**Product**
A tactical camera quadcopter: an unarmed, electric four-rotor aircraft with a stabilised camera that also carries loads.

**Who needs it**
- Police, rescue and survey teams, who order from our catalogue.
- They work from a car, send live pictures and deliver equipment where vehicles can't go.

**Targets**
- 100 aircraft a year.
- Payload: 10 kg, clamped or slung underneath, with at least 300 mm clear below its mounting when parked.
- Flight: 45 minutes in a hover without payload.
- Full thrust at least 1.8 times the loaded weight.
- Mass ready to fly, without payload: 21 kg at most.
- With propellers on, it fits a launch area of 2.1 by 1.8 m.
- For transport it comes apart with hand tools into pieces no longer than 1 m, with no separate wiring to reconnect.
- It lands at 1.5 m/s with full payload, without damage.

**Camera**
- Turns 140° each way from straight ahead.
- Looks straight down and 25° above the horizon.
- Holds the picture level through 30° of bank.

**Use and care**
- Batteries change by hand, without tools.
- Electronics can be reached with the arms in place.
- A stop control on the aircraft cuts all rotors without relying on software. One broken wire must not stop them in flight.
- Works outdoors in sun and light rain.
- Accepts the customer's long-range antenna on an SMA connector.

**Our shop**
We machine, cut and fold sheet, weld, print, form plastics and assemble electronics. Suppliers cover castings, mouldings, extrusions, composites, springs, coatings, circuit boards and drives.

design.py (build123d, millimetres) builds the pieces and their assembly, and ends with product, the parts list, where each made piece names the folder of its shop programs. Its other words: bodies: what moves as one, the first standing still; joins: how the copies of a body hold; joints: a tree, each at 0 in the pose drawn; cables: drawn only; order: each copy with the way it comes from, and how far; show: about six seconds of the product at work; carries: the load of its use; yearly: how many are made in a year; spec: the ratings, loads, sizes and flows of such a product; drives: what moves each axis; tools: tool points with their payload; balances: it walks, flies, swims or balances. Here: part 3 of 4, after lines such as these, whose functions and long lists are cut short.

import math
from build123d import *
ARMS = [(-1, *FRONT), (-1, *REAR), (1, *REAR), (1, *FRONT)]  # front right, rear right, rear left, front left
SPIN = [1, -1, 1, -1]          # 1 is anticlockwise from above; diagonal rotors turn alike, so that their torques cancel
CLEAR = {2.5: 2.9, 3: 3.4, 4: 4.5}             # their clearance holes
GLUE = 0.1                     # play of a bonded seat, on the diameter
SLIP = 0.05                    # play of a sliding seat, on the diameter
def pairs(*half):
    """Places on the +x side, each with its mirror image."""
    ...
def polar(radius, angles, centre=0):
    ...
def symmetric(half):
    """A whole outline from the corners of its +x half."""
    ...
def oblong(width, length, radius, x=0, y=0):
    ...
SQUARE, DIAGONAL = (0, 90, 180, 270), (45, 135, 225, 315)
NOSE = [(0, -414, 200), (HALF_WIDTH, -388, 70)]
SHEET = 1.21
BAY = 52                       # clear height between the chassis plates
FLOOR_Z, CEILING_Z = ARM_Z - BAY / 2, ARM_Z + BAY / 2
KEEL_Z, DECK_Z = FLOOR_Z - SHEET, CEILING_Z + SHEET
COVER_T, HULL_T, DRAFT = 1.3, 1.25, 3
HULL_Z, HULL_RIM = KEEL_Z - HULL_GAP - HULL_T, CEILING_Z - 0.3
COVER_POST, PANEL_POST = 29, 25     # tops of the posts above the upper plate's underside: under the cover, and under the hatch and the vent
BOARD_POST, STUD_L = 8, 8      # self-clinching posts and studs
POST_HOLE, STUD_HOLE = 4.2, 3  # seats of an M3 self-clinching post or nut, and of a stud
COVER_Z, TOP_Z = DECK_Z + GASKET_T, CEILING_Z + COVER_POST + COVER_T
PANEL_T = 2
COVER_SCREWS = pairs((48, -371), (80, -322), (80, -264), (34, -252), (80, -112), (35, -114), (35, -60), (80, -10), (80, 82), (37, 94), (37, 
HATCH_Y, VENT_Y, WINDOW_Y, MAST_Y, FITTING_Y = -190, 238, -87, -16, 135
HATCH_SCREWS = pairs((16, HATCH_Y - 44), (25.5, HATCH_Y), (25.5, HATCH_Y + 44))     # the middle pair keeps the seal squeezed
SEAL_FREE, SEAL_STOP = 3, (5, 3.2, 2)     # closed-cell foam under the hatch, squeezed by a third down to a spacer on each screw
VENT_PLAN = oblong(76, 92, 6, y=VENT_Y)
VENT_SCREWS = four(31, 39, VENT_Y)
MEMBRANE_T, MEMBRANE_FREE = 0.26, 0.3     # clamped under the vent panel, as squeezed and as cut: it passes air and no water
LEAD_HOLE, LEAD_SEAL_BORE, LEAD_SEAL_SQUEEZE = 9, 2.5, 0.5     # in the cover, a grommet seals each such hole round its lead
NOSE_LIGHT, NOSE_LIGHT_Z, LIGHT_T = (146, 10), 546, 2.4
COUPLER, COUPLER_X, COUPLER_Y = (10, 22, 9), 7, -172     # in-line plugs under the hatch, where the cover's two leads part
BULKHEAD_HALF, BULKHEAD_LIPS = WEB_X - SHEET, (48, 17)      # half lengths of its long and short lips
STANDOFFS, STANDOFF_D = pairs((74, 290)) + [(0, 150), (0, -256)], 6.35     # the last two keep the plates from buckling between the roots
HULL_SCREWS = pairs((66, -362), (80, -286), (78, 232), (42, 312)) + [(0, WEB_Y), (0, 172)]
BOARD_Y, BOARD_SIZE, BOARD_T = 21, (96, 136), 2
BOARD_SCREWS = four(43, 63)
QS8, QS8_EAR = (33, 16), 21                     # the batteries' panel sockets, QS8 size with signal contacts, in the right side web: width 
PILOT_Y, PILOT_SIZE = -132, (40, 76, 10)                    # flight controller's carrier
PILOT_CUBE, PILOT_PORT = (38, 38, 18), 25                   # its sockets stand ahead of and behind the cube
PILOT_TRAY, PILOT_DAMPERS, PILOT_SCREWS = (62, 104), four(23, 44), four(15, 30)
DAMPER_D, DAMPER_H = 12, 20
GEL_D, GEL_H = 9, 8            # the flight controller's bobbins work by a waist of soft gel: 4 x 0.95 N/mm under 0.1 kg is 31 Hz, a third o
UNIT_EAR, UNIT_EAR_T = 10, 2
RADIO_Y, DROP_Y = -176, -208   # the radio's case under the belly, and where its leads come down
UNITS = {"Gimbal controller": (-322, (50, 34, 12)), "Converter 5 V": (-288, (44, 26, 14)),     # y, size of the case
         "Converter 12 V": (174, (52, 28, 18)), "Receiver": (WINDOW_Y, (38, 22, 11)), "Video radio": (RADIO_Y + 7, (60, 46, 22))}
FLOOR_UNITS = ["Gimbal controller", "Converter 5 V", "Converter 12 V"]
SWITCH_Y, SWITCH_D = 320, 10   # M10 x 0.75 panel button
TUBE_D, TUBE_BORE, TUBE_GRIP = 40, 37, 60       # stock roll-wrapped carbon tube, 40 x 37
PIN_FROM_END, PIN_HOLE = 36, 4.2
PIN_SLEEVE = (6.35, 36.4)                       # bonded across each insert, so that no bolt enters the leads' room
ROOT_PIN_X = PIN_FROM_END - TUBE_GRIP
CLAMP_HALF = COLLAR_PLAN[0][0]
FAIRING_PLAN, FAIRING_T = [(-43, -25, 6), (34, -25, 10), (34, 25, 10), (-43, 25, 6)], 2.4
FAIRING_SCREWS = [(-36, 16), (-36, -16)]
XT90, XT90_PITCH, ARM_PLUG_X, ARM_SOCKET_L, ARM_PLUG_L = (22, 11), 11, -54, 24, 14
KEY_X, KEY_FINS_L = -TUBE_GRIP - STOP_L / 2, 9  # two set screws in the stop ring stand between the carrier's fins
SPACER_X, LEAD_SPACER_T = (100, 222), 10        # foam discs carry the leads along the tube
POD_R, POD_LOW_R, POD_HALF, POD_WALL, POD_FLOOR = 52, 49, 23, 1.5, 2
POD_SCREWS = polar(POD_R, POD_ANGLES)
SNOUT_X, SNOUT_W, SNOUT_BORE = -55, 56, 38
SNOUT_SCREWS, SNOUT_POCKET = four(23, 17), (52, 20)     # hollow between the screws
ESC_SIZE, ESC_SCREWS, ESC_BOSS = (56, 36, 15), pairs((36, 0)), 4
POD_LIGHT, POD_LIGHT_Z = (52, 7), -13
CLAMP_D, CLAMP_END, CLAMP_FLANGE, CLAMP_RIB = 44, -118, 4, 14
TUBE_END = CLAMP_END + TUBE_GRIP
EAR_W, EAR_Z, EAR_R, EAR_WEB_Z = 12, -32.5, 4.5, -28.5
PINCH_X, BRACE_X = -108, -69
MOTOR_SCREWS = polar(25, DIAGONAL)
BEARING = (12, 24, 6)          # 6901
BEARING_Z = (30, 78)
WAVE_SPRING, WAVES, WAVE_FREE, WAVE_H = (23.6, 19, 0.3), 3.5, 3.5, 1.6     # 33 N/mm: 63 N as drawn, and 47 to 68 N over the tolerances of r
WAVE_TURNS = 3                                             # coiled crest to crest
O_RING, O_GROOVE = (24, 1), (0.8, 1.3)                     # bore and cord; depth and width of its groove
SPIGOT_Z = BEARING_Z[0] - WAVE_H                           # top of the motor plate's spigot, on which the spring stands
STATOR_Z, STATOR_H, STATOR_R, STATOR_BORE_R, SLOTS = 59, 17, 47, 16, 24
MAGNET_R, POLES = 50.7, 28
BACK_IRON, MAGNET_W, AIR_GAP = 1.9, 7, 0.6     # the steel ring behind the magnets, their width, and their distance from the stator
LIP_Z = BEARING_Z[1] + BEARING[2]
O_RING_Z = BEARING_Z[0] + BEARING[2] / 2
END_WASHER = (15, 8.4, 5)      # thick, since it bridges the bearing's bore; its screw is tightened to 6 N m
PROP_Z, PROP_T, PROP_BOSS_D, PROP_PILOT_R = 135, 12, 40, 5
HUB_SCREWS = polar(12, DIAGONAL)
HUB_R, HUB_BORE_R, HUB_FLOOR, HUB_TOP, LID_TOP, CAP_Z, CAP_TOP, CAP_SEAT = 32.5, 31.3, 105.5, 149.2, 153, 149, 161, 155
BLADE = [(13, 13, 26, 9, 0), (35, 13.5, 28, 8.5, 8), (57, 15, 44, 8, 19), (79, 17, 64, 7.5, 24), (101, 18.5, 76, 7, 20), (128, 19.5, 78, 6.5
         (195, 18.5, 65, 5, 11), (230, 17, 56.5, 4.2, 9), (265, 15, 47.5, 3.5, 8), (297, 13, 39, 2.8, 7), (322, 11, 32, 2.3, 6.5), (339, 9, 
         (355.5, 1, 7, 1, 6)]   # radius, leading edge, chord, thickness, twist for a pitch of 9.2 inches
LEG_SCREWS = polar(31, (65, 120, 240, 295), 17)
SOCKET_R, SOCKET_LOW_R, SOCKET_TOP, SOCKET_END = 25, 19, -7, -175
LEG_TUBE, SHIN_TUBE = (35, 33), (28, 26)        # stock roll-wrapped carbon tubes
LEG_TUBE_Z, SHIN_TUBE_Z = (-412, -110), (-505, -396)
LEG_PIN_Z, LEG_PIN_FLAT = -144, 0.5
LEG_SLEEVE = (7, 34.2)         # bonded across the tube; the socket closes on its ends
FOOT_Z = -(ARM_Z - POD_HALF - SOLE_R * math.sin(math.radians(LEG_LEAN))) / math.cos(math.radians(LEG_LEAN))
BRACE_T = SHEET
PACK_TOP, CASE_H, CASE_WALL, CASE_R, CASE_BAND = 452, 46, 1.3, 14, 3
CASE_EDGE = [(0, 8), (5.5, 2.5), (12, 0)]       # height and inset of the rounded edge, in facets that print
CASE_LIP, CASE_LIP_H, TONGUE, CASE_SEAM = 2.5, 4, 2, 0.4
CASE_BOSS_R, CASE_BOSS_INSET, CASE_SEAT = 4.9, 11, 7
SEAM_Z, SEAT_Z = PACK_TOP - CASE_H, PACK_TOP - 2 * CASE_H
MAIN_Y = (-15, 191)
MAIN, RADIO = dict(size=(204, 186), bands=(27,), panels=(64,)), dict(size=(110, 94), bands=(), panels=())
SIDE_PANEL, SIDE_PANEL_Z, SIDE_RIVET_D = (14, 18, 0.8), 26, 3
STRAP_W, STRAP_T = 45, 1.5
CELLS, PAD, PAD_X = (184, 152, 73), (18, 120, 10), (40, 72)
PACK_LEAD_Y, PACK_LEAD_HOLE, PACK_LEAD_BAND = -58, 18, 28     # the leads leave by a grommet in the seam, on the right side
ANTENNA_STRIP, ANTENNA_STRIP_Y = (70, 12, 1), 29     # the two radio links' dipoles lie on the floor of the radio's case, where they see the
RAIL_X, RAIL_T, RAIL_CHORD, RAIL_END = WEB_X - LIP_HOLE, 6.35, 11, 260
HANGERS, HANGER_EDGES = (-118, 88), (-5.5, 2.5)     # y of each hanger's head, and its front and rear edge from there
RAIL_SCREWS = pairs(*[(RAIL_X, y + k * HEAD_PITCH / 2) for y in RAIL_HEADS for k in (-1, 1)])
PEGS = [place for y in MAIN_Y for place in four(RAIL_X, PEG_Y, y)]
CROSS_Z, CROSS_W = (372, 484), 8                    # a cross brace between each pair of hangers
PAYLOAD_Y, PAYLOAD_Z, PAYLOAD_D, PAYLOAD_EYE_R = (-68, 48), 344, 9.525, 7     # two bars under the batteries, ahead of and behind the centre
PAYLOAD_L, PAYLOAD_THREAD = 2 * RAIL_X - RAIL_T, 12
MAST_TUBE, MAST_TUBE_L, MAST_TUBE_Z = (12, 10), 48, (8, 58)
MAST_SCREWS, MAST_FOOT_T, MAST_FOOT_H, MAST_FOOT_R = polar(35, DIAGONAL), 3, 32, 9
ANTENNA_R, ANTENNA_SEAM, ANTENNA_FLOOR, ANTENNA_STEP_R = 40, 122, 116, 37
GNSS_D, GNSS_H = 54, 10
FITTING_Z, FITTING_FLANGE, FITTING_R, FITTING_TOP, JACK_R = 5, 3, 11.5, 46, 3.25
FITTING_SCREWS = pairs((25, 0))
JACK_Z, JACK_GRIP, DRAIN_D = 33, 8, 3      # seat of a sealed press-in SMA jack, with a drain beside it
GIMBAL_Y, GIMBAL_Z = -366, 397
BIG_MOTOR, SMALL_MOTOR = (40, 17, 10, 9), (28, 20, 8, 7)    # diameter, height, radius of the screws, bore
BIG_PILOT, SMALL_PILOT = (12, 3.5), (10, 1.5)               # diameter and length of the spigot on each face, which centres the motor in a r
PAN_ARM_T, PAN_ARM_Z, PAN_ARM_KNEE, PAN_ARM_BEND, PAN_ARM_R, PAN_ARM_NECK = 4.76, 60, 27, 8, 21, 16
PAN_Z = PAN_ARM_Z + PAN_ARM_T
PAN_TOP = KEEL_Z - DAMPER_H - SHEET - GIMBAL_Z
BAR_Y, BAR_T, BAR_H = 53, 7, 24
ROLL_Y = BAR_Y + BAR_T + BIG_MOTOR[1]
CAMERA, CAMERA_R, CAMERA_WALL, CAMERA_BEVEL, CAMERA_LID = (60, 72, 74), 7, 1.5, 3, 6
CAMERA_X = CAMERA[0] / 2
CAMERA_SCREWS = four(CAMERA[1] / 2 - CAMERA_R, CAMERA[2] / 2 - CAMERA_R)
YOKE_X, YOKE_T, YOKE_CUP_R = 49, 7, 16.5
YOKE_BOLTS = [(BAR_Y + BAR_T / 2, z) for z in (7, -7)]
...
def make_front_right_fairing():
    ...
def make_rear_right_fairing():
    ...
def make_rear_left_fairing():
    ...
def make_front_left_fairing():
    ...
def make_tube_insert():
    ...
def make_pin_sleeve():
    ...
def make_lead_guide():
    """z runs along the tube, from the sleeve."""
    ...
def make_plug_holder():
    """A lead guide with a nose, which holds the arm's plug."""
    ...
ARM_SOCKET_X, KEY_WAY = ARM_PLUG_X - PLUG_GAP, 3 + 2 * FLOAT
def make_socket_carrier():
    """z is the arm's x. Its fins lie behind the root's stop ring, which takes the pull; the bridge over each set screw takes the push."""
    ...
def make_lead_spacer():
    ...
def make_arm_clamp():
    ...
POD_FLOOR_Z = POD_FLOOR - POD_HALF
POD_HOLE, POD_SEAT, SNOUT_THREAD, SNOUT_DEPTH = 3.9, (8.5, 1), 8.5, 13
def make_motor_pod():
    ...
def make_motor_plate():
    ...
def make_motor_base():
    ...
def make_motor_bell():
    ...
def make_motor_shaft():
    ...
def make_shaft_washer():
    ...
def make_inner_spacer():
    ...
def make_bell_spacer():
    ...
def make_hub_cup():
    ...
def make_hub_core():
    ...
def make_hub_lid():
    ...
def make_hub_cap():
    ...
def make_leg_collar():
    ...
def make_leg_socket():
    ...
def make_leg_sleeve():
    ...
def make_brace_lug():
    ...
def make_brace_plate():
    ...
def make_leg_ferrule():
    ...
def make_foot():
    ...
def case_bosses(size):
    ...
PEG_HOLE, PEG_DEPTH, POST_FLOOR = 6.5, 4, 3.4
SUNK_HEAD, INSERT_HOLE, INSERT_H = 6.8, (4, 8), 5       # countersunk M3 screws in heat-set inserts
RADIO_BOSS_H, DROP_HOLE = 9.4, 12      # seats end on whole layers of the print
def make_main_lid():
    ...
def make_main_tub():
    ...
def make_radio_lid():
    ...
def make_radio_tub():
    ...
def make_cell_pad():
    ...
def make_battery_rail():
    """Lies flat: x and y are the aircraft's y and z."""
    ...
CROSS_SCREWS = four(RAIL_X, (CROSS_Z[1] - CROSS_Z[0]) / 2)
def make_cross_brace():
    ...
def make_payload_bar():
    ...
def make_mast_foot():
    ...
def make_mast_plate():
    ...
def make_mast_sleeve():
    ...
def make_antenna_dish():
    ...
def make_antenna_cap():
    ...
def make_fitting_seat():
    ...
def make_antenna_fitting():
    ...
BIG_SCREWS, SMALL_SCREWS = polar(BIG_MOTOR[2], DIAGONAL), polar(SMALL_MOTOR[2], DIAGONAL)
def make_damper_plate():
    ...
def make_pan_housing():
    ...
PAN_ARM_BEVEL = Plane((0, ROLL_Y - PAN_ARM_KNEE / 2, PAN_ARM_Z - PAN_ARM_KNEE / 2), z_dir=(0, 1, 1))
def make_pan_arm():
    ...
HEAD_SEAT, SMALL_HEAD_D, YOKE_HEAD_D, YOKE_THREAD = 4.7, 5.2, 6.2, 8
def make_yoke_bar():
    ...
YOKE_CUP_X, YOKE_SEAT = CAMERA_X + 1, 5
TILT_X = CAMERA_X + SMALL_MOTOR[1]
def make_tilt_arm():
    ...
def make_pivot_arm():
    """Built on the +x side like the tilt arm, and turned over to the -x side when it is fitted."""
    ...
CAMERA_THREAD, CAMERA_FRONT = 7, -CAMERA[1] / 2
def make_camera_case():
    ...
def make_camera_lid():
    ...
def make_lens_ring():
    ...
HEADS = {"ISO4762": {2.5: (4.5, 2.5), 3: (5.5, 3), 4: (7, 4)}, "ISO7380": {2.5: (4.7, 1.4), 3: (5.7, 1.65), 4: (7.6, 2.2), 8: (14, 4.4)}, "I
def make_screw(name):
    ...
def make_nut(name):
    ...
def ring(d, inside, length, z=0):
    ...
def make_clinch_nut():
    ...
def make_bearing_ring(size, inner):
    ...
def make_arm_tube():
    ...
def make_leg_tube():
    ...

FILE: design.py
def aerofoil(radius, lead, chord, thickness, twist):
    """A cambered section of the blade on +x, which moves toward +y."""
    points = []
    for k in range(14):
        angle = 2 * math.pi * k / 14
        back = (1 - math.cos(angle)) / 2
        half = thickness / 2 * math.sin(angle) * (1.15 - 0.55 * back)
        camber = 0.12 * chord * back * (1 - back) * min(twist / 15, 1)
        points.append(Vector(radius, lead - back * chord, half + camber).rotate(Axis.X, twist))
    return Face(Wire([Edge.make_spline(side, parameters=list(range(8))) for side in (points[:8], points[7:] + points[:1])]))


def make_propeller(spin):
    with BuildPart() as blade:
        loft([aerofoil(*row) for row in BLADE])
    with BuildPart() as propeller:
        Cylinder(PROP_BOSS_D / 2, PROP_T, rotation=(0, 0, 90))
        with PolarLocations(0, 2):
            add(blade.part)
        bore(Plane.XY, [(0, 0)], 2 * PROP_PILOT_R)
        bore(Plane.XY, HUB_SCREWS, 4.2)
        if spin < 0:
            mirror(about=Plane.XZ, mode=Mode.REPLACE)
    return propeller.part


COIL, COIL_R, COIL_END, TOOTH_W, YOKE_R, YOKE_W = (9.5, 8.2), 40, 2.6, 3, 35, 2.4
LINK_Z = STATOR_Z - COIL_END - 1.6


def make_stator_core():
    """A ring of laminations on an aluminium spider."""
    with BuildPart() as core:
        with BuildSketch(level(STATOR_Z)):
            Circle(YOKE_R)
            Circle(YOKE_R - YOKE_W, mode=Mode.SUBTRACT)
            with PolarLocations(COIL_R, SLOTS):
                Rectangle(12, TOOTH_W)
            with PolarLocations(STATOR_R - 0.8, SLOTS):
                Rectangle(1.4, 9.5)
            for angle in (0, 60, 120):
                Rectangle(2 * YOKE_R - YOKE_W, 2.5, rotation=angle)
            Circle(STATOR_BORE_R + 2)
            Circle(STATOR_BORE_R, mode=Mode.SUBTRACT)
        extrude(amount=STATOR_H)
    return core.part


def make_stator_winding():
    with BuildPart() as coil:
        with BuildSketch(along_arm(COIL_R - COIL[0] / 2)):
            with Locations((0, STATOR_Z + STATOR_H / 2)):
                SlotOverall(STATOR_H + 2 * COIL_END, COIL[1], rotation=90)
                Rectangle(TOOTH_W, STATOR_H, mode=Mode.SUBTRACT)
        extrude(amount=COIL[0])
    with BuildPart() as winding:
        with PolarLocations(0, SLOTS):
            add(coil.part)
        add(ring(2 * COIL_R + 2, 2 * COIL_R - 2, 2, LINK_Z))     # the ring of links between the coils
    return winding.part


def make_magnet_ring():
    with BuildPart() as rotor:
        with BuildSketch(level(STATOR_Z)):
            Circle(MAGNET_R - GLUE / 2)
            Circle(MAGNET_R - BACK_IRON, mode=Mode.SUBTRACT)
            with PolarLocations(STATOR_R + AIR_GAP, POLES):
                Rectangle(2, MAGNET_W, align=(Align.MIN, Align.CENTER))
        extrude(amount=STATOR_H)
    return rotor.part


ESC_LUG_T = 2.5


def make_speed_controller():
    with BuildPart() as controller:
        extrude(outline(oblong(*ESC_SIZE[:2], 3)), amount=ESC_SIZE[2])
        with BuildSketch(level(ESC_BOSS)):
            SlotCenterPoint((0, 0), ESC_SCREWS[0], 9)
        extrude(amount=ESC_LUG_T)
        bore(Plane.XY, ESC_SCREWS, CLEAR[3])
        with BuildSketch(level(ESC_SIZE[2])):
            with GridLocations(4, 0, 6, 1):
                Rectangle(2, ESC_SIZE[1] - 6)
        extrude(amount=-2, mode=Mode.SUBTRACT)
    return controller.part


def make_pod_light():
    with BuildPart() as light:
        with BuildSketch(Plane.XZ):
            SlotOverall(*POD_LIGHT)
        extrude(amount=-POD_R - LIGHT_T)
        add(ring(2 * (POD_LOW_R + LIGHT_T), 2 * POD_LOW_R, 20, -10), mode=Mode.INTERSECT)
    return light.part


def make_nose_light():
    with BuildPart() as light:
        with BuildSketch(Plane.XZ.offset(-NOSE[1][1] - 30)):
            with Locations((0, NOSE_LIGHT_Z)):
                SlotOverall(*NOSE_LIGHT)
        extrude(amount=80)
        add(hull_form(-LIGHT_T), mode=Mode.INTERSECT)
        add(hull_form(), mode=Mode.SUBTRACT)
    return light.part


def make_unit(name):
    """A cased board with two ears."""
    width, length, height = UNITS[name][1]
    with BuildPart() as unit:
        extrude(outline(oblong(width, length, 2)), amount=height)
        extrude(outline(oblong(width + 2 * UNIT_EAR, UNIT_EAR, 3)), amount=UNIT_EAR_T)
        bore(Plane.XY, [(x, 0) for x, _ in unit_screws(name)], CLEAR[3])
        with BuildSketch(level(height)):
            with GridLocations(5, 0, int(width // 7), 1):
                Rectangle(2.5, length - 8)
        extrude(amount=-1.5, mode=Mode.SUBTRACT)
    return unit.part


def make_flight_controller():
    with BuildPart() as pilot:
        extrude(outline(oblong(*PILOT_SIZE[:2], 3)), amount=PILOT_SIZE[2])
        extrude(level(PILOT_SIZE[2]) * outline(oblong(*PILOT_CUBE[:2], 3)), amount=PILOT_CUBE[2])
        with BuildSketch(level(PILOT_SIZE[2])):     # the rows of sockets
            with Locations((0, PILOT_PORT), (0, -PILOT_PORT)), GridLocations(12, 0, 3, 1):
                Rectangle(9, 4)
        extrude(amount=-2, mode=Mode.SUBTRACT)
        bore(Plane.XY, PILOT_SCREWS, CLEAR[3])
    return pilot.part


DAMPER_THREAD = 6


def make_damper():
    r = DAMPER_D / 2
    with BuildPart() as damper:
        revolve(half_section([(r, 0), (r, 3), (r - 1.5, DAMPER_H / 2, 20), (r, DAMPER_H - 3), (r, DAMPER_H)], [(0, 0), (0, DAMPER_H)]), Axis.Z)
        bore(level(DAMPER_H), [(0, 0)], 3, DAMPER_THREAD)
        bore(level(0, down=True), [(0, 0)], 3, DAMPER_THREAD)
    return damper.part


def make_pilot_damper():
    r, low, high = DAMPER_D / 2, (DAMPER_H - GEL_H) / 2, (DAMPER_H + GEL_H) / 2
    with BuildPart() as damper:
        revolve(half_section([(r, 0), (r, low), (GEL_D / 2, low, 1), (GEL_D / 2, high, 1), (r, high), (r, DAMPER_H)], [(0, 0), (0, DAMPER_H)]), Axis.Z)
        bore(level(DAMPER_H), [(0, 0)], 3, DAMPER_THREAD)
        bore(level(0, down=True), [(0, 0)], 3, DAMPER_THREAD)
    return damper.part


SOCKET_FLANGE, SOCKET_H, SOCKET_DROP, PLUG_H, PLUG_GRIP = 3.5, 13, 9, 30, 0.02


def make_socket(size, height, ear=0):
    """Its mouth looks down; a panel socket has a flange on z = 0."""
    plan = oblong(*size, 1.5)
    with BuildPart() as socket:
        extrude(level(-SOCKET_DROP) * outline(plan), amount=SOCKET_DROP + height)
        extrude(level(-SOCKET_DROP) * outline(plan, 1), amount=SOCKET_DROP, mode=Mode.SUBTRACT)
        if ear:
            extrude(outline(oblong(2 * ear + 8, size[1] + 3, 3)), amount=SOCKET_FLANGE)
            bore(Plane.XY, pairs((ear, 0)), 3)
    return socket.part


def make_plug(size, height, grip):
    plan = oblong(*size, 1.5)
    with BuildPart() as plug:
        extrude(level(-SOCKET_DROP) * outline(plan, 1 - grip), amount=SOCKET_DROP)
        chamfer(plug.faces().sort_by(Axis.Z)[-1].edges(), 0.4)
        extrude(level(-SOCKET_DROP - height) * outline(plan), amount=height)
    return plug.part


def make_bush(hole, length, flange=0.8):
    """Lines a lead's hole, down from z = 0."""
    r = (hole - GLUE) / 2
    return turned([(r, -length), (r, 0), (r + flange, 0), (r + flange, flange)], [(r - BUSH_WALL, -length), (r - BUSH_WALL, flange)])


def make_grommet(hole=GROMMET_HOLE, wall=SHEET, inside=None, squeeze=0):
    r, way = hole / 2, inside / 2 if inside else hole / 2 - 1.5
    return turned([(r + 1, -1.5), (r + 1, 0), (r + squeeze, 0), (r + squeeze, wall), (r + 1, wall), (r + 1, wall + 1.5)], [(way, -1.5), (way, wall + 1.5)])


def make_coupler():
    """A plug and its socket, mated, in their clip."""
    width, length, height = COUPLER
    with BuildPart() as coupler:
        extrude(outline(oblong(width, length / 2, 1)), amount=height / 2)
        with BuildSketch(Plane.XZ):
            with Locations((0, height / 2 + 0.5)):
                Circle(height / 2 - 0.5)
        extrude(amount=length / 2, both=True)
    return coupler.part


KEY_L = 8


def make_set_screw():
    with BuildPart() as screw:
        revolve(half_section([(1.15, -KEY_L), (1.5, 0.35 - KEY_L), (1.5, 0)], [(0, -KEY_L), (0, 0)]), Axis.Z)
        with BuildSketch():
            RegularPolygon(0.75, 6, major_radius=False)
        extrude(amount=-2, mode=Mode.SUBTRACT)
    return screw.part


def make_o_ring():
    """Drawn as it is sold."""
    inside, cord = O_RING
    with BuildPart() as o_ring:
        Torus((inside + cord) / 2, cord / 2)
    return o_ring.part


NUT_PAD, NUT_PLATE_H = (10, 3.4, 1.2), 4     # the pad takes up the formed wall's uneven thickness


def make_nut_plate():
    r = NUT_PAD[0] / 2
    return turned([(r, 0), (r, 0.8), (2.6, 0.8), (2.6, NUT_PLATE_H)], [(1.5, 0), (1.5, NUT_PLATE_H)])


WAVE_PRESS, WAVE_GAP = 0.15, 0.02


def make_preload_spring():
    """A wave spring, coiled crest to crest from one strip and drawn a little into the faces that it presses on."""
    d, inside, t = WAVE_SPRING
    pitch, per_turn = (WAVE_H + 2 * WAVE_PRESS) / WAVE_TURNS, round(2 * WAVES)
    crests = [n // per_turn * pitch + n % 2 * (pitch - t - WAVE_GAP) for n in range(per_turn * WAVE_TURNS)]
    heights = [a + (b - a) * (1 - math.cos(math.radians(phase))) / 2 for a, b in zip(crests, crests[1:]) for phase in range(0, 180, 45)] + crests[-1:]
    angles = [45 * n / WAVES for n in range(len(heights))]
    rims = [Edge.make_spline([Vector(x, y, z - WAVE_PRESS) for z, (x, y) in zip(heights, polar(r, angles))]) for r in (inside / 2, d / 2)]
    with BuildPart() as spring:
        add(Solid.extrude(Face.make_surface_from_curves(*rims), (0, 0, t)))
    return spring.part


def make_vent_membrane():
    with BuildPart() as membrane:
        extrude(outline(VENT_PLAN), amount=MEMBRANE_FREE)
        bore(Plane.XY, VENT_SCREWS, CLEAR[3])
    return membrane.part


def make_link_antenna():
    with BuildPart() as strip:
        extrude(outline(oblong(*ANTENNA_STRIP[:2], 2)), amount=ANTENNA_STRIP[2])
    return strip.part


def make_safety_button():
    """With a mushroom head, which looks down."""
    r = SWITCH_D / 2
    return turned([(8, -12), (11, -10), (11, -7), (3.5, -7), (3.5, -3), (7, -3), (7, 0), (r, 0), (r, 9), (4, 9), (4, 18)], [(0, -12), (0, 18)])


def make_main_cells():
    """Six layers of pouch cells in two stacks, between two plates."""
    width, length, height = CELLS
    with BuildPart() as cells:
        Box(width, length, height)
        with BuildSketch(Plane.XZ):
            with GridLocations(width, height / 6, 2, 5):
                Rectangle(3, 1)
        extrude(amount=length, both=True, mode=Mode.SUBTRACT)
    return cells.part


def make_strap():
    """Over a main battery and under the rails; z is 0 at the case's seam."""
    half = MAIN["size"][0] / 2
    lower = [(half - inset, z - CASE_H) for z, inset in CASE_EDGE] + [(half + CASE_LIP, -CASE_LIP_H)]
    loop = symmetric([(RAIL_X + RAIL_T / 2, -CASE_H - RAIL_CHORD)] + lower + [(x, -z) for x, z in lower[::-1]])
    with BuildPart() as strap:
        extrude(Plane.XZ * outline(loop, -STRAP_T), amount=STRAP_W / 2, both=True)
        with Locations((half + CASE_LIP + 1, 0, 0), (-half - CASE_LIP - 1, 0, 0)):      # buckle and keeper
            Box(5, STRAP_W + 2, 12)
        extrude(Plane.XZ * outline(loop), amount=STRAP_W, both=True, mode=Mode.SUBTRACT)
    return strap.part


JACK_KNURL = 0.04


def make_antenna_jack():
    return turned([(JACK_R - 0.3, JACK_Z - 10), (JACK_R + JACK_KNURL, JACK_Z - 8), (JACK_R + JACK_KNURL, JACK_Z), (5, JACK_Z), (5, JACK_Z + 2), (3.1, JACK_Z + 2), (3.1, JACK_Z + 12)], [(0, JACK_Z - 10), (0, JACK_Z + 8), (2.2, JACK_Z + 8), (2.2, JACK_Z + 12)])


MOTOR_FACE = 4.5


def make_gimbal_motor(size, pilot, rotor):
    """The fixed part stands on z = 0; the bell and its hollow shaft turn above it."""
    d, height, circle, way = size
    r, shaft, top, spigot = d / 2, way / 2 + 1, height - MOTOR_FACE, pilot[0] / 2 - 0.015
    with BuildPart() as half:
        if rotor:
            end = height + pilot[1]
            revolve(half_section([(shaft, 0.5), (shaft, top), (r - 2, top), (r - 2, MOTOR_FACE + 0.5), (r, MOTOR_FACE + 0.5), (r, height), (spigot, height), (spigot, end - 0.3), (spigot - 0.3, end)],
                                 [(way / 2, 0.5), (way / 2, end - 0.5), (way / 2 + 0.5, end)]), Axis.Z)
            bore(level(height), polar(circle, DIAGONAL), 2.5, MOTOR_FACE - 0.3)
        else:
            end = -pilot[1]
            revolve(half_section([(spigot - 0.3, end), (spigot, end + 0.3), (spigot, 0), (r, 0), (r, MOTOR_FACE), (r - 2.4, MOTOR_FACE), (r - 2.4, top - 0.3)],
                                 [(way / 2 + 0.5, end), (way / 2, end + 0.5), (way / 2, 0.3), (shaft + SLIP / 2, 0.3), (shaft + SLIP / 2, top - 0.3)]), Axis.Z)
            bore(level(0, down=True), polar(circle, DIAGONAL), 2.5, MOTOR_FACE - 0.3)
    return half.part


CORE_BACK = CAMERA[1] / 2 - CAMERA_WALL


def make_camera_module():
    with BuildPart() as module:
        with BuildSketch(Plane.XZ.offset(-CORE_BACK)):
            with Locations((0, LENS_Z)):
                RectangleRounded(CORE[0], CORE[2], 3)
        extrude(amount=CORE[1])
        barrel = 2 * CORE_BACK - CORE[1] - 0.5
        add(Plane((0, CORE_BACK - CORE[1], LENS_Z), z_dir=(0, -1, 0)) * turned([(14, 0), (14, 8), (17, 11), (17, barrel)], [(0, 0), (0, barrel - 2), (6, barrel - 2.8), (10, barrel - 5), (14, barrel)]))
        bore(Plane.XZ.offset(-CORE_BACK - 1).offset(6), CORE_SCREWS, 2.5, 5)
    return module.part


def make_camera_sensor():
    with BuildPart() as sensor:
        with BuildSketch(Plane.XZ.offset(-CORE_BACK)):
            with Locations((0, SENSOR_Z)):
                RectangleRounded(SENSOR[0], SENSOR[2], 1)
        extrude(amount=SENSOR[1])
        bore(Plane.XZ, SENSOR_SCREWS, 2.5)
    return sensor.part


# ================================================================ where each copy stands
UP, DOWN = (0, 0, 1), (0, 0, -1)


def facing(frame, places, way=UP):
    """Copies at places in a frame, with their own z along way."""
    return [frame * Plane(place, z_dir=way).location for place in places]


def on(z, places, way=UP):
    return facing(Location(), [(x, y, z) for x, y in places], way)


def each(frames, z, places, way=UP):
    return [at for frame in frames for at in facing(frame, [(x, y, z) for x, y in places], way)]


def across(frames, y, places):
    """Bolt heads or nuts on a side face at y; places are x and z."""
    return [at for frame in frames for at in facing(frame, [(x, y, z) for x, z in places], (0, math.copysign(1, y), 0))]


def raised(frames, *heights):
    return [frame * Pos(0, 0, z) for frame in frames for z in heights]


def sideways(x, places, way):
    return facing(GIMBAL_AT, [(x, y, z) for y, z in places], (way, 0, 0))


def lengthways(y, places, way):
    return facing(GIMBAL_AT, [(x, y, z) for x, z in places], (0, way, 0))


PILOT_TRAY_Z, VENT_Z, SERVICE_Z = FLOOR_Z + DAMPER_H, CEILING_Z + PANEL_POST + COVER_T, DECK_Z + SHEET
HATCH_Z = VENT_Z + SEAL_STOP[2]
PILOT_AT, BOARD_AT = Pos(0, PILOT_Y, PILOT_TRAY_Z), Pos(0, BOARD_Y, KEEL_Z + BOARD_POST)
MAIN_AT, RADIO_AT = [Pos(0, y, SEAM_Z) for y in MAIN_Y], [Pos(0, RADIO_Y, SEAM_Z)]
LID, TUB = Pos(0, 0, CASE_H) * Rot(0, 180, 0), Pos(0, 0, -CASE_H)
UNIT_AT = {**{name: Pos(0, UNITS[name][0], KEEL_Z + BOARD_POST) for name in FLOOR_UNITS}, "Receiver": Pos(0, WINDOW_Y, DECK_Z + BOARD_POST),
           "Video radio": Pos(0, UNITS["Video radio"][0], PACK_TOP - RADIO_BOSS_H) * Rot(0, 180, 0)}
UPRIGHT = Plane.YZ.location
OUTWARD, INWARD = Rot(0, 90, 0), Rot(0, -90, 0)
PAN_AT = GIMBAL_AT * Pos(0, 0, PAN_Z + BIG_MOTOR[1]) * Rot(180, 0, 0)
ROLL_AT = GIMBAL_AT * Pos(0, ROLL_Y, 0) * Rot(90, 0, 0)
TILT_AT = GIMBAL_AT * Pos(TILT_X, 0, 0) * INWARD
PIVOT_AT = GIMBAL_AT * Pos(-YOKE_CUP_X, 0, 0) * INWARD
LENS_AT = GIMBAL_AT * Pos(0, CAMERA_FRONT, LENS_Z) * Rot(90, 0, 0)
BRACE_Y = EAR_W / 2 + BRACE_T
SUNK_SEAT = CASE_SEAT - (SUNK_HEAD - HEADS["ISO10642"][3][0]) / 2
WASHER_Z = BEARING_Z[0] - END_WASHER[2]
FAIRINGS = ["Front right fairing", "Rear right fairing", "Rear left fairing", "Front left fairing"]
ARM_PLUG_AT, ARM_SOCKET_AT = [[root * Pos(x - SOCKET_DROP, 0, 0) * INWARD for root in ROOT_AT] for x in (ARM_PLUG_X, ARM_SOCKET_X)]
PIN_AT = [root * Pos(ROOT_PIN_X, 0, 0) for root in ROOT_AT] + [node * Pos(TUBE_END - PIN_FROM_END, 0, 0) for node in NODE_AT]
PACK_PLUG_AT = [WEB_AT[0] * Pos(x, y, SHEET) for x, y in WEB_SOCKETS]
CROSS_AT = [Pos(0, 0, sum(CROSS_Z) / 2) * Plane((0, y + HANGER_EDGES[1], 0), (1, 0, 0), (0, 1, 0)).location for y in HANGERS]
ROOM = [size / 2 - CASE_WALL for size in MAIN["size"]]
FLOOR_PADS = [Pos(x, 0, CASE_WALL) for x in each_way(PAD_X)]
WALL_PADS = [*[Pos(side * ROOM[0], 0, SIDE_PANEL_Z) * Rot(0, -side * 90, 0) for side in (1, -1)],
             *[Pos(0, side * (ROOM[1] - PAD[0] / 2), SIDE_PANEL_Z - PAD[2] / 2) * Rot(0, 0, 90) for side in (1, -1)]]
WEBS = {"Side web-1": WEB_AT[0], "Left side web-1": WEB_AT[1], **{f"Bulkhead-{n}": at for n, at in enumerate(BULKHEAD_AT, 1)}}
NUT_ROWS = [    # a web, the way its nuts look, and their places
    *[(web, (0, -side, 0), [(x, side * (BAY / 2 - SHEET), z) for x, z in (nuts if "web" in web else BULKHEAD_NUTS)]) for web in WEBS for side, nuts in ((-1, WEB_LOW_NUTS), (1, WEB_HIGH_NUTS))],
    *[(f"Bulkhead-{n}", (-side, 0, 0), [(side * (BULKHEAD_HALF - SHEET), y, z) for y, z in BULKHEAD_END_NUTS]) for n in (1, 2) for side in (1, -1)]]

PLACES = {
    "Lower plate": [Pos(0, 0, KEEL_Z)], "Upper plate": [Pos(0, 0, CEILING_Z)], "Hull": [Location()], "Cover": [Location()], "Gasket": [Pos(0, 0, DECK_Z)],
    "Side web": WEB_AT[:1], "Left side web": WEB_AT[1:], "Bulkhead": BULKHEAD_AT, "Web nut": [at for web, look, places in NUT_ROWS for at in facing(WEBS[web], places, look)],
    "Web screw": on(KEEL_Z, LOWER_WEB_SCREWS, DOWN) + on(DECK_Z, NOSE_WEB_SCREWS), "Corner screw": each(WEB_AT, 0, WEB_END_SCREWS, DOWN), "Ear screw": each(EAR_AT, SHEET, EAR_SCREWS),
    "Service lid": [Pos(0, 0, DECK_Z)], "Service screw": on(SERVICE_Z, SERVICE_SCREWS), "Lead coupler": [Pos(-COUPLER_X, COUPLER_Y, SERVICE_Z)], "Coax coupler": [Pos(COUPLER_X, COUPLER_Y, SERVICE_Z)],

    "Standoff": on(FLOOR_Z, STANDOFFS), "Standoff screw": on(KEEL_Z, STANDOFFS, DOWN) + on(DECK_Z, STANDOFFS),
    "Grommet": on(KEEL_Z, LOWER_GROMMETS) + on(CEILING_Z, UPPER_GROMMETS), "Hull nut": on(FLOOR_Z, HULL_SCREWS), "Hull screw": on(KEEL_Z - HULL_T, HULL_SCREWS, DOWN),
    "Board post": on(KEEL_Z, BOARD_POSTS + UNIT_POSTS) + on(DECK_Z, unit_screws("Receiver")),
    "Stud": on(CEILING_Z, DECK_STUDS) + on(DECK_Z, SERVICE_STUDS) + on(FLOOR_Z, RADIO_STUDS, DOWN),
    "Cover post": on(DECK_Z, [at for at in DECK_STUDS if at in COVER_SCREWS]), "Vent post": on(DECK_Z, [at for at in DECK_STUDS if at not in COVER_SCREWS]),
    "Lid post": on(SERVICE_Z, [at for at in SERVICE_STUDS if at in COVER_SCREWS]), "Hatch post": on(SERVICE_Z, [at for at in SERVICE_STUDS if at in HATCH_SCREWS]),
    "Cover screw": on(TOP_Z, COVER_SCREWS) + on(VENT_Z + MEMBRANE_T + PANEL_T, VENT_SCREWS), "Lead seal": on(TOP_Z - COVER_T, COVER_HOLES[LEAD_HOLE]),
    "Hatch seal": [Pos(0, 0, VENT_Z)], "Seal stop": on(VENT_Z, HATCH_SCREWS), "Hatch screw": on(HATCH_Z + PANEL_T, HATCH_SCREWS),
    "Hatch": [Pos(0, 0, HATCH_Z)], "Vent membrane": [Pos(0, 0, VENT_Z)], "Vent panel": [Pos(0, 0, VENT_Z + MEMBRANE_T)], "Radio window": [Pos(0, 0, TOP_Z)],
    "Nose light": [Location()], "Safety button": [Pos(0, SWITCH_Y, HULL_Z)], "Button nut": [Pos(0, SWITCH_Y, HULL_Z + HULL_T)],
    "Power board": [BOARD_AT], "Board screw": each([BOARD_AT], BOARD_T, BOARD_SCREWS),
    **{name: [at] for name, at in UNIT_AT.items()},
    "Unit screw": [place for name, at in UNIT_AT.items() for place in each([at], UNIT_EAR_T, [(x, 0) for x, _ in unit_screws(name)])],
    "Pilot tray": [PILOT_AT], "Flight controller": raised([PILOT_AT], SHEET), "Pilot nut": each([PILOT_AT], 0, PILOT_SCREWS, DOWN),
    "Pilot screw": each([PILOT_AT], SHEET + PILOT_SIZE[2], PILOT_SCREWS),
    "Damper": on(KEEL_Z - DAMPER_H, DAMPERS[:4]), "Pilot damper": on(FLOOR_Z, DAMPERS[4:]),
    "Damper screw": on(FLOOR_Z, DAMPERS[:4]) + on(KEEL_Z, DAMPERS[4:], DOWN) + on(GIMBAL_Z + PAN_TOP, DAMPERS[:4], DOWN) + on(PILOT_TRAY_Z + SHEET, DAMPERS[4:]),
    "Pack socket": PACK_PLUG_AT, "Pack plug": PACK_PLUG_AT, "Socket screw": each(WEB_AT[:1], 0, SOCKET_SCREWS, DOWN),
    # arms
    "Root socket": ROOT_AT, "Root collar": ROOT_AT, **{name: [at] for name, at in zip(FAIRINGS, WALL_AT)},
    "Root screw": on(KEEL_Z, CHASSIS_SCREWS, DOWN) + on(DECK_Z, CHASSIS_SCREWS),
    "Fairing screw": each(WALL_AT, FAIRING_T, FAIRING_SCREWS), "Fairing pad": each(WALL_AT, -HULL_T, FAIRING_SCREWS, DOWN),
    "Fairing nut": each(WALL_AT, -HULL_T - NUT_PAD[2], FAIRING_SCREWS, DOWN),
    "Arm socket": ARM_SOCKET_AT, "Arm plug": ARM_PLUG_AT, "Socket carrier": [root * OUTWARD for root in ROOT_AT],
    "Carrier screw": [at for root in ROOT_AT for side in (1, -1) for at in across([root], side * (ROOT_R - 0.1), [(KEY_X, 0)])],
    "Plug holder": [at * OUTWARD for at in PIN_AT[:4]], "Lead guide": [at * OUTWARD for at in PIN_AT[4:]], "Pin sleeve": [at * Pos(0, PIN_SLEEVE[1] / 2, 0) * Plane.XZ.location for at in PIN_AT],
    "Lead spacer": [root * Pos(x, 0, 0) * OUTWARD for root in ROOT_AT for x in SPACER_X],
    "Collar bolt": [at for root, side in zip(ROOT_AT, WAIST_SIDE) for at in across([root], side * CLAMP_HALF, COLLAR_BOLTS)],
    "Collar nut": [at for root, side in zip(ROOT_AT, WAIST_SIDE) for at in across([root], -side * CLAMP_HALF, COLLAR_BOLTS)],
    "Arm tube": [root * Pos(-TUBE_GRIP, 0, 0) * OUTWARD for root in ROOT_AT],
    "Tube insert": [root * Pos(-TUBE_GRIP, 0, 0) * OUTWARD for root in ROOT_AT] + [node * Pos(TUBE_END, 0, 0) * INWARD for node in NODE_AT],
    "Arm pin": across(NODE_AT, -CLAMP_HALF, [(TUBE_END - PIN_FROM_END, 0)]),
    "Arm pin nut": across(NODE_AT, CLAMP_HALF, [(TUBE_END - PIN_FROM_END, 0)]),
    # motor nodes
    "Arm clamp": NODE_AT, "Motor pod": NODE_AT, "Motor plate": NODE_AT, "Motor base": NODE_AT, "Stator core": NODE_AT, "Stator winding": NODE_AT,
    "Clamp screw": [at for node in NODE_AT for at in facing(node, [(SNOUT_X - CLAMP_FLANGE, y, z) for y, z in SNOUT_SCREWS], (-1, 0, 0))],
    "Pinch screw": across(NODE_AT, -EAR_W / 2, [(PINCH_X, EAR_Z)]), "Pinch nut": across(NODE_AT, EAR_W / 2, [(PINCH_X, EAR_Z)]),
    "Speed controller": raised(NODE_AT, POD_FLOOR_Z), "Controller screw": each(NODE_AT, POD_FLOOR_Z + ESC_BOSS + ESC_LUG_T, ESC_SCREWS),
    "Pod light": [node * Pos(0, 0, POD_LIGHT_Z) * Rot(0, 0, 0 if side < 0 else 180) for node, (side, _, _) in zip(NODE_AT, ARMS)],
    "Plate screw": each(NODE_AT, POD_SEAT[1] - POD_HALF, POD_SCREWS, DOWN), "Motor screw": each(NODE_AT, POD_HALF, MOTOR_SCREWS, DOWN),
    "Bearing outer ring": raised(NODE_AT, *BEARING_Z), "Bearing inner ring": raised(NODE_AT, *BEARING_Z),
    "Inner spacer": raised(NODE_AT, BEARING_Z[0] + BEARING[2]), "Bell spacer": raised(NODE_AT, LIP_Z), "Preload spring": raised(NODE_AT, SPIGOT_Z), "Creep ring": raised(NODE_AT, O_RING_Z),
    "Motor bell": ROTOR_AT, "Magnet ring": ROTOR_AT, "Motor shaft": ROTOR_AT, "Hub cup": ROTOR_AT, "Hub core": ROTOR_AT, "Hub lid": ROTOR_AT, "Hub cap": ROTOR_AT,
    "Shaft washer": raised(ROTOR_AT, WASHER_Z), "Shaft screw": each(ROTOR_AT, WASHER_Z, [(0, 0)], DOWN),
    "Hub screw": each(ROTOR_AT, CAP_SEAT, HUB_SCREWS),
    "Propeller CCW": raised([at for at, spin in zip(ROTOR_AT, SPIN) if spin > 0], PROP_Z + PROP_T / 2),
    "Propeller CW": raised([at for at, spin in zip(ROTOR_AT, SPIN) if spin < 0], PROP_Z + PROP_T / 2),
    # legs
    "Leg collar": NODE_AT, "Leg screw": each(NODE_AT, POD_FLOOR_Z, LEG_SCREWS), "Leg socket": LEG_AT, "Leg tube": LEG_AT, "Leg ferrule": LEG_AT, "Shin tube": LEG_AT,
    "Foot": raised(LEG_AT, FOOT_Z), "Brace lug": LEG_AT, "Leg sleeve": [leg * Pos(-LEG_SLEEVE[1] / 2, 0, LEG_PIN_Z) * OUTWARD for leg in LEG_AT],
    "Leg pin": [at for leg in LEG_AT for at in facing(leg, [(SOCKET_LOW_R - LEG_PIN_FLAT, 0, LEG_PIN_Z)], (1, 0, 0))],
    "Brace plate": [node * Pos(0, y, 0) * Plane.XZ.location for node in NODE_AT for y in (BRACE_Y, -EAR_W / 2)],
    "Brace bolt": across(NODE_AT, -BRACE_Y, BRACE_BOLTS), "Brace nut": across(NODE_AT, BRACE_Y, BRACE_BOLTS),
    # batteries
    "Battery rail": [Pos(side * RAIL_X, 0, 0) * UPRIGHT for side in (1, -1)], "Rail screw": on(FLOOR_Z + SHEET, RAIL_SCREWS), "Pack peg": on(SEAT_Z, PEGS),
    "Cross brace": CROSS_AT, "Cross screw": each(CROSS_AT, SHEET, CROSS_SCREWS),
    "Payload bar": [Pos(-PAYLOAD_L / 2, y, PAYLOAD_Z) * OUTWARD for y in PAYLOAD_Y],
    "Payload screw": [at for side in (1, -1) for at in facing(Location(), [(side * (RAIL_X + RAIL_T / 2), y, PAYLOAD_Z) for y in PAYLOAD_Y], (side, 0, 0))],
    "Main lid": [at * LID for at in MAIN_AT], "Main tub": [at * TUB for at in MAIN_AT], "Main cells": MAIN_AT, "Strap": MAIN_AT,
    "Cell pad": [at * half * pad for at in MAIN_AT for half, pads in ((TUB, FLOOR_PADS + WALL_PADS), (LID, FLOOR_PADS)) for pad in pads],
    "Pack grommet": [at * Pos(-ROOM[0], PACK_LEAD_Y, 0) * INWARD for at in MAIN_AT],
    "Radio lid": [at * LID for at in RADIO_AT], "Radio tub": [at * TUB for at in RADIO_AT], "Radio post": on(PACK_TOP, RADIO_STUDS), "Radio screw": on(PACK_TOP - POST_FLOOR, RADIO_STUDS, DOWN),
    "Link antenna": [Pos(0, RADIO_Y + y, SEAT_Z + CASE_WALL) for y in each_way([ANTENNA_STRIP_Y])],
    "Case screw": each(MAIN_AT, SUNK_SEAT, case_bosses(MAIN["size"])) + each(RADIO_AT, -SUNK_SEAT, case_bosses(RADIO["size"]), DOWN),
    "Case insert": each(MAIN_AT, 0, case_bosses(MAIN["size"])) + each(RADIO_AT, 0, case_bosses(RADIO["size"]), DOWN) + on(PACK_TOP - RADIO_BOSS_H, unit_screws("Video radio"), DOWN),
    # mast and antenna socket
    "Mast foot": [MAST_AT], "Mast tube": raised([MAST_AT], *MAST_TUBE_Z), "Mast sleeve": [MAST_AT], "Antenna dish": [MAST_AT], "Antenna cap": [MAST_AT],
    "Satellite receiver": raised([MAST_AT], ANTENNA_FLOOR), "Mast screw": each([MAST_AT], MAST_FOOT_T, MAST_SCREWS),
    "Fitting seat": [FITTING_AT], "Antenna fitting": [FITTING_AT], "Antenna jack": [FITTING_AT], "Fitting screw": each([FITTING_AT], FITTING_Z + FITTING_FLANGE, FITTING_SCREWS),
    "Mast plate": raised([MAST_AT], -COVER_T - SHEET), "Cover nut": each([MAST_AT], -COVER_T - SHEET, MAST_SCREWS, DOWN) + each([FITTING_AT], -COVER_T, FITTING_SCREWS, DOWN),
    # gimbal
    "Damper plate": raised([GIMBAL_AT], PAN_TOP), "Pan housing": [GIMBAL_AT], "Pan arm": [GIMBAL_AT], "Yoke bar": [GIMBAL_AT], "Tilt arm": [GIMBAL_AT],
    "Pivot arm": [GIMBAL_AT * Rot(0, 180, 0)], "Camera case": [GIMBAL_AT], "Camera lid": [GIMBAL_AT], "Camera module": [GIMBAL_AT], "Camera sensor": [GIMBAL_AT],
    "Lens ring": [LENS_AT], "Lens glass": raised([LENS_AT], RING_IN[2][1]),
    "Gimbal stator": [PAN_AT, ROLL_AT], "Gimbal rotor": [PAN_AT, ROLL_AT], "Tilt stator": [TILT_AT], "Tilt rotor": [TILT_AT],
    "Pivot outer ring": [PIVOT_AT], "Pivot inner ring": [PIVOT_AT], "Pivot pin": raised([PIVOT_AT], PIVOT_BEARING[2] + 1 - PIVOT_PIN_L),
    "Lead bush": [GIMBAL_AT * PAN_ARM_BEVEL.offset(PAN_ARM_T).location], "Plate bush": raised([GIMBAL_AT], PAN_TOP + SHEET),
    "Pan screw": each([GIMBAL_AT], PAN_TOP + SHEET, BIG_SCREWS),
    "Gimbal screw": each([GIMBAL_AT], PAN_ARM_Z, BIG_SCREWS, DOWN) + lengthways(ROLL_Y + PAN_ARM_T, BIG_SCREWS, 1) + lengthways(BAR_Y + BAR_T - HEAD_SEAT, BIG_SCREWS, -1)
                    + sideways(TILT_X + HEAD_SEAT, SMALL_SCREWS, 1),
    "Camera screw": sideways(CAMERA_X - CAMERA_WALL, SMALL_SCREWS, -1) + lengthways(CAMERA[1] / 2, CORE_SCREWS + SENSOR_SCREWS, 1),
    "Lid screw": sideways(-CAMERA_X, CAMERA_SCREWS, -1),
    "Yoke screw": sideways(YOKE_X + YOKE_SEAT, YOKE_BOLTS, 1) + sideways(-YOKE_X - YOKE_SEAT, YOKE_BOLTS, -1),
}

SCREWS = {"Ear screw": "ISO7380 M4x6", "Service screw": "ISO7380 M3x6", "Hatch screw": "ISO7380 M3x12",
          "Standoff screw": "ISO7380 M3x8", "Web screw": "ISO7380 M3x5", "Corner screw": "ISO7380 M3x5", "Hull screw": "ISO7380 M3x6", "Cover screw": "ISO7380 M3x8",
          "Board screw": "ISO7380 M3x8", "Unit screw": "ISO7380 M3x8", "Pilot screw": "ISO7380 M3x14", "Damper screw": "ISO7380 M3x6", "Socket screw": "ISO7380 M3x5",
          "Root screw": "ISO7380 M4x8", "Fairing screw": "ISO7380 M3x10", "Collar bolt": "ISO4762 M4x55", "Arm pin": "ISO4762 M4x55", "Clamp screw": "ISO4762 M4x10",
          "Pinch screw": "ISO4762 M3x18", "Controller screw": "ISO7380 M3x8", "Plate screw": "ISO4762 M3x50", "Motor screw": "ISO7380 M4x10", "Shaft screw": "ISO7380 M8x16",
          "Hub screw": "ISO4762 M4x60", "Leg screw": "ISO7380 M3x10", "Leg pin": "ISO7380 M4x45", "Brace bolt": "ISO7380 M3x20", "Rail screw": "ISO7380 M3x10",
          "Pack peg": "ISO4762 M3x6", "Cross screw": "ISO7380 M3x8", "Payload screw": "ISO7380 M4x16", "Radio screw": "ISO7380 M3x10",
          "Case screw": "ISO10642 M3x12", "Mast screw": "ISO4762 M3x12", "Fitting screw": "ISO7380 M3x16", "Pan screw": "ISO7380 M2.5x12", "Gimbal screw": "ISO7380 M2.5x8",
          "Camera screw": "ISO7380 M2.5x5", "Lid screw": "ISO7380 M2.5x12", "Yoke screw": "ISO7380 M3x10"}
NUT_KINDS = {"Arm pin nut": "ISO10511 M4", "Collar nut": "ISO10511 M4", "Pinch nut": "ISO10511 M3", "Brace nut": "ISO10511 M3", "Cover nut": "ISO10511 M3", "Button nut": "ISO4035 M10x0.75"}


def placed(name, piece=None):
    """The copies of a piece; screws and nuts are built from their names."""
    if piece is None:
        piece = make_screw(SCREWS[name]) if name in SCREWS else make_nut(NUT_KINDS[name])
    return [at * piece for at in PLACES[name]]


if __name__ == "__main__":
    assembly = Compound(children=[
        *placed("Lower plate", make_lower_plate()),  # Lower plate
        *placed("Upper plate", make_upper_plate()),  # Upper plate
        *placed("Hull", make_hull()),  # Hull
        *placed("Cover", make_cover()),  # Cover
        *placed("Gasket", make_gasket()),  # Gasket
        *placed("Side web", make_side_web()),  # Side web
        *placed("Left side web", make_left_side_web()),  # Left side web
        *placed("Bulkhead", make_bulkhead()),  # Bulkhead
        *placed("Web nut", make_clinch_nut()),  # Web nut
        *placed("Web screw"),  # Web screw
        *placed("Corner screw"),  # Corner screw
        *placed("Ear screw"),  # Ear screw
        *placed("Service lid", make_service_lid()),  # Service lid
        *placed("Service screw"),  # Service screw
        *placed("Lead coupler", make_coupler()),  # Lead coupler
        *placed("Coax coupler", make_coupler()),  # Coax coupler
        *placed("Standoff", make_standoff()),  # Standoff
        *placed("Standoff screw"),  # Standoff screw
        *placed("Grommet", make_grommet()),  # Grommet
        *placed("Hull nut", make_clinch_nut()),  # Hull nut
        *placed("Hull screw"),  # Hull screw
        *placed("Board post", ring(POST_HOLE, 3, BOARD_POST)),  # Board post
        *placed("Stud", turned([(STUD_HOLE / 2, 0), (STUD_HOLE / 2, STUD_L - 0.4), (STUD_HOLE / 2 - 0.35, STUD_L)], [(0, 0), (0, STUD_L)])),  # Stud
        *placed("Cover post", make_cover_post()),  # Cover post
        *placed("Lid post", make_lid_post()),  # Lid post
        *placed("Hatch post", make_hatch_post()),  # Hatch post
        *placed("Vent post", make_vent_post()),  # Vent post
        *placed("Cover screw"),  # Cover screw
        *placed("Hatch", make_hatch()),  # Hatch
        *placed("Hatch seal", make_hatch_seal()),  # Hatch seal
        *placed("Seal stop", ring(*SEAL_STOP)),  # Seal stop
        *placed("Hatch screw"),  # Hatch screw
        *placed("Lead seal", make_grommet(LEAD_HOLE, COVER_T, LEAD_SEAL_BORE, LEAD_SEAL_SQUEEZE)),  # Lead seal
        *placed("Vent membrane", make_vent_membrane()),  # Vent membrane
        *placed("Vent panel", make_vent_panel()),  # Vent panel
        *placed("Radio window", make_radio_window()),  # Radio window
        *placed("Nose light", make_nose_light()),  # Nose light
        *placed("Safety button", make_safety_button()),  # Safety button
        *placed("Button nut"),  # Button nut
        *placed("Power board", make_power_board()),  # Power board
        *placed("Board screw"),  # Board screw
        *placed("Gimbal controller", make_unit("Gimbal controller")),  # Gimbal controller
        *placed("Converter 5 V", make_unit("Converter 5 V")),  # Converter 5 V
        *placed("Converter 12 V", make_unit("Converter 12 V")),  # Converter 12 V
        *placed("Video radio", make_unit("Video radio")),  # Video radio
        *placed("Receiver", make_unit("Receiver")),  # Receiver
        *placed("Unit screw"),  # Unit screw
        *placed("Pilot tray", make_pilot_tray()),  # Pilot tray
        *placed("Flight controller", make_flight_controller()),  # Flight controller
        *placed("Pilot nut", make_clinch_nut()),  # Pilot nut
        *placed("Pilot screw"),  # Pilot screw
        *placed("Damper", make_damper()),  # Damper
        *placed("Pilot damper", make_pilot_damper()),  # Pilot damper
        *placed("Damper screw"),  # Damper screw
        *placed("Pack socket", make_socket(QS8, SOCKET_H, QS8_EAR)),  # Pack socket
        *placed("Pack plug", make_plug(QS8, PLUG_H, PLUG_GRIP)),  # Pack plug
        *placed("Socket screw"),  # Socket screw
        *placed("Root socket", make_root_socket()),  # Root socket
        *placed("Root collar", make_root_collar()),  # Root collar
        *placed("Front right fairing", make_front_right_fairing()),  # Front right fairing
        *placed("Rear right fairing", make_rear_right_fairing()),  # Rear right fairing
        *placed("Rear left fairing", make_rear_left_fairing()),  # Rear left fairing
        *placed("Front left fairing", make_front_left_fairing()),  # Front left fairing
        *placed("Root screw"),  # Root screw
        *placed("Fairing screw"),  # Fairing screw
        *placed("Fairing pad", ring(*NUT_PAD)),  # Fairing pad
        *placed("Fairing nut", make_nut_plate()),  # Fairing nut
        *placed("Plug holder", make_plug_holder()),  # Plug holder
        *placed("Socket carrier", make_socket_carrier()),  # Socket carrier
        *placed("Carrier screw", make_set_screw()),  # Carrier screw
        *placed("Lead guide", make_lead_guide()),  # Lead guide
        *placed("Lead spacer", make_lead_spacer()),  # Lead spacer
        *placed("Pin sleeve", make_pin_sleeve()),  # Pin sleeve
        *placed("Arm socket", make_socket(XT90, ARM_SOCKET_L - SOCKET_DROP)),  # Arm socket
        *placed("Arm plug", make_plug(XT90, ARM_PLUG_L, -SLIP)),  # Arm plug
        *placed("Collar bolt"),  # Collar bolt
        *placed("Collar nut"),  # Collar nut
        *placed("Arm tube", make_arm_tube()),  # Arm tube
        *placed("Tube insert", make_tube_insert()),  # Tube insert
        *placed("Arm pin"),  # Arm pin
        *placed("Arm pin nut"),  # Arm pin nut
        *placed("Arm clamp", make_arm_clamp()),  # Arm clamp
        *placed("Motor pod", make_motor_pod()),  # Motor pod
        *placed("Motor plate", make_motor_plate()),  # Motor plate
        *placed("Motor base", make_motor_base()),  # Motor base
        *placed("Stator core", make_stator_core()),  # Stator core
        *placed("Stator winding", make_stator_winding()),  # Stator winding
        *placed("Clamp screw"),  # Clamp screw
        *placed("Pinch screw"),  # Pinch screw
        *placed("Pinch nut"),  # Pinch nut
        *placed("Speed controller", make_speed_controller()),  # Speed controller
        *placed("Controller screw"),  # Controller screw
        *placed("Pod light", make_pod_light()),  # Pod light
        *placed("Plate screw"),  # Plate screw
        *placed("Motor screw"),  # Motor screw
        *placed("Bearing outer ring", make_bearing_ring(BEARING, inner=False)),  # Bearing outer ring
        *placed("Bearing inner ring", make_bearing_ring(BEARING, inner=True)),  # Bearing inner ring
        *placed("Inner spacer", make_inner_spacer()),  # Inner spacer
        *placed("Preload spring", make_preload_spring()),  # Preload spring
        *placed("Creep ring", make_o_ring()),  # Creep ring
        *placed("Bell spacer", make_bell_spacer()),  # Bell spacer
        *placed("Motor bell", make_motor_bell()),  # Motor bell
        *placed("Magnet ring", make_magnet_ring()),  # Magnet ring
        *placed("Motor shaft", make_motor_shaft()),  # Motor shaft
        *placed("Hub cup", make_hub_cup()),  # Hub cup
        *placed("Hub core", make_hub_core()),  # Hub core
        *placed("Hub lid", make_hub_lid()),  # Hub lid
        *placed("Hub cap", make_hub_cap()),  # Hub cap
        *placed("Shaft washer", make_shaft_washer()),  # Shaft washer
        *placed("Shaft screw"),  # Shaft screw
        *placed("Hub screw"),  # Hub screw
        *placed("Propeller CCW", make_propeller(1)),  # Propeller CCW
        *placed("Propeller CW", make_propeller(-1)),  # Propeller CW
        *placed("Leg collar", make_leg_collar()),  # Leg collar
        *placed("Leg screw"),  # Leg screw
        *placed("Leg socket", make_leg_socket()),  # Leg socket
        *placed("Leg tube", make_leg_tube()),  # Leg tube
        *placed("Leg ferrule", make_leg_ferrule()),  # Leg ferrule
        *placed("Shin tube", ring(SHIN_TUBE[0] - SLIP, SHIN_TUBE[1], SHIN_TUBE_Z[1] - SHIN_TUBE_Z[0], SHIN_TUBE_Z[0])),  # Shin tube
        *placed("Foot", make_foot()),  # Foot
        *placed("Brace lug", make_brace_lug()),  # Brace lug
        *placed("Leg sleeve", make_leg_sleeve()),  # Leg sleeve
        *placed("Leg pin"),  # Leg pin
        *placed("Brace plate", make_brace_plate()),  # Brace plate
        *placed("Brace bolt"),  # Brace bolt
        *placed("Brace nut"),  # Brace nut
        *placed("Battery rail", make_battery_rail()),  # Battery rail
        *placed("Rail screw"),  # Rail screw
        *placed("Pack peg"),  # Pack peg
        *placed("Cross brace", make_cross_brace()),  # Cross brace
        *placed("Cross screw"),  # Cross screw
        *placed("Payload bar", make_payload_bar()),  # Payload bar
        *placed("Payload screw"),  # Payload screw
        *placed("Main lid", make_main_lid()),  # Main lid
        *placed("Main tub", make_main_tub()),  # Main tub
        *placed("Main cells", make_main_cells()),  # Main cells
        *placed("Cell pad", make_cell_pad()),  # Cell pad
        *placed("Pack grommet", make_grommet(PACK_LEAD_HOLE, CASE_WALL + CASE_BAND)),  # Pack grommet
        *placed("Strap", make_strap()),  # Strap
        *placed("Radio lid", make_radio_lid()),  # Radio lid
        *placed("Radio tub", make_radio_tub()),  # Radio tub
        *placed("Radio post", make_radio_post()),  # Radio post
        *placed("Radio screw"),  # Radio screw
        *placed("Link antenna", make_link_antenna()),  # Link antenna
        *placed("Case screw"),  # Case screw

        *placed("Case insert", ring(INSERT_HOLE[0], 3, INSERT_H, -INSERT_H)),  # Case insert
        *placed("Mast foot", make_mast_foot()),  # Mast foot
        *placed("Mast tube", ring(MAST_TUBE[0] - SLIP, MAST_TUBE[1], MAST_TUBE_L)),  # Mast tube
        *placed("Mast sleeve", make_mast_sleeve()),  # Mast sleeve
        *placed("Antenna dish", make_antenna_dish()),  # Antenna dish
        *placed("Antenna cap", make_antenna_cap()),  # Antenna cap
        *placed("Satellite receiver", ring(GNSS_D, 0, GNSS_H)),  # Satellite receiver
        *placed("Mast screw"),  # Mast screw
        *placed("Fitting seat", make_fitting_seat()),  # Fitting seat
        *placed("Antenna fitting", make_antenna_fitting()),  # Antenna fitting
        *placed("Antenna jack", make_antenna_jack()),  # Antenna jack
        *placed("Fitting screw"),  # Fitting screw
        *placed("Mast plate", make_mast_plate()),  # Mast plate
        *placed("Cover nut"),  # Cover nut
        *placed("Damper plate", make_damper_plate()),  # Damper plate
        *placed("Pan housing", make_pan_housing()),  # Pan housing
        *placed("Pan arm", make_pan_arm()),  # Pan arm
        *placed("Yoke bar", make_yoke_bar()),  # Yoke bar
        *placed("Tilt arm", make_tilt_arm()),  # Tilt arm
        *placed("Pivot arm", make_pivot_arm()),  # Pivot arm
        *placed("Camera case", make_camera_case()),  # Camera case
        *placed("Camera lid", make_camera_lid()),  # Camera lid
        *placed("Camera module", make_camera_module()),  # Camera module
        *placed("Camera sensor", make_camera_sensor()),  # Camera sensor
        *placed("Lens ring", make_lens_ring()),  # Lens ring
        *placed("Lens glass", ring(2 * GLASS_R - GLUE, 0, GLASS_T)),  # Lens glass
        *placed("Gimbal stator", make_gimbal_motor(BIG_MOTOR, BIG_PILOT, rotor=False)),  # Gimbal stator
        *placed("Gimbal rotor", make_gimbal_motor(BIG_MOTOR, BIG_PILOT, rotor=True)),  # Gimbal rotor
        *placed("Tilt stator", make_gimbal_motor(SMALL_MOTOR, SMALL_PILOT, rotor=False)),  # Tilt stator
        *placed("Tilt rotor", make_gimbal_motor(SMALL_MOTOR, SMALL_PILOT, rotor=True)),  # Tilt rotor
        *placed("Pivot outer ring", make_bearing_ring(PIVOT_BEARING, inner=False)),  # Pivot outer ring
        *placed("Pivot inner ring", make_bearing_ring(PIVOT_BEARING, inner=True)),  # Pivot inner ring
        *placed("Pivot pin", turned(*bush_profile(PIVOT_BEARING[0], 0, PIVOT_PIN_L, 0.6))),  # Pivot pin
        *placed("Lead bush", make_bush(BIG_MOTOR[3], PAN_ARM_T)),  # Lead bush
        *placed("Plate bush", make_bush(BIG_PILOT[0], SHEET + 2)),  # Plate bush
        *placed("Pan screw"),  # Pan screw
        *placed("Gimbal screw"),  # Gimbal screw
        *placed("Camera screw"),  # Camera screw
        *placed("Lid screw"),  # Lid screw
        *placed("Yoke screw"),  # Yoke screw
    ])


# ================================================================ the product
def every(name, start=0, stop=None):
    return [f"{name}-{i + 1}" for i in range(len(PLACES[name]))][start:stop]


def of_arm(arm, *names):
    """The copies that belong to one of the four arms."""
    return [copy for name in names for copy in every(name)[arm * len(PLACES[name]) // 4:(arm + 1) * len(PLACES[name]) // 4]]


def way(frame, *direction):
    return [round(v, 6) for v in spot(frame, *direction) - frame.position]


def put(copies, direction=UP, travel=30, frame=Location()):
    return {"put": [copies] if isinstance(copies, str) else copies, "from": way(frame, *direction), "travel": travel}


def group(name, first, *steps):
    return {"group": name, "steps": [{"put": [first]}, *steps]}


def propeller(arm):
    return f"Propeller {'CCW' if SPIN[arm] > 0 else 'CW'}-{arm // 2 + 1}"


X_PLUS, X_MINUS, Y_PLUS, Y_MINUS = (1, 0, 0), (-1, 0, 0), (0, 1, 0), (0, -1, 0)
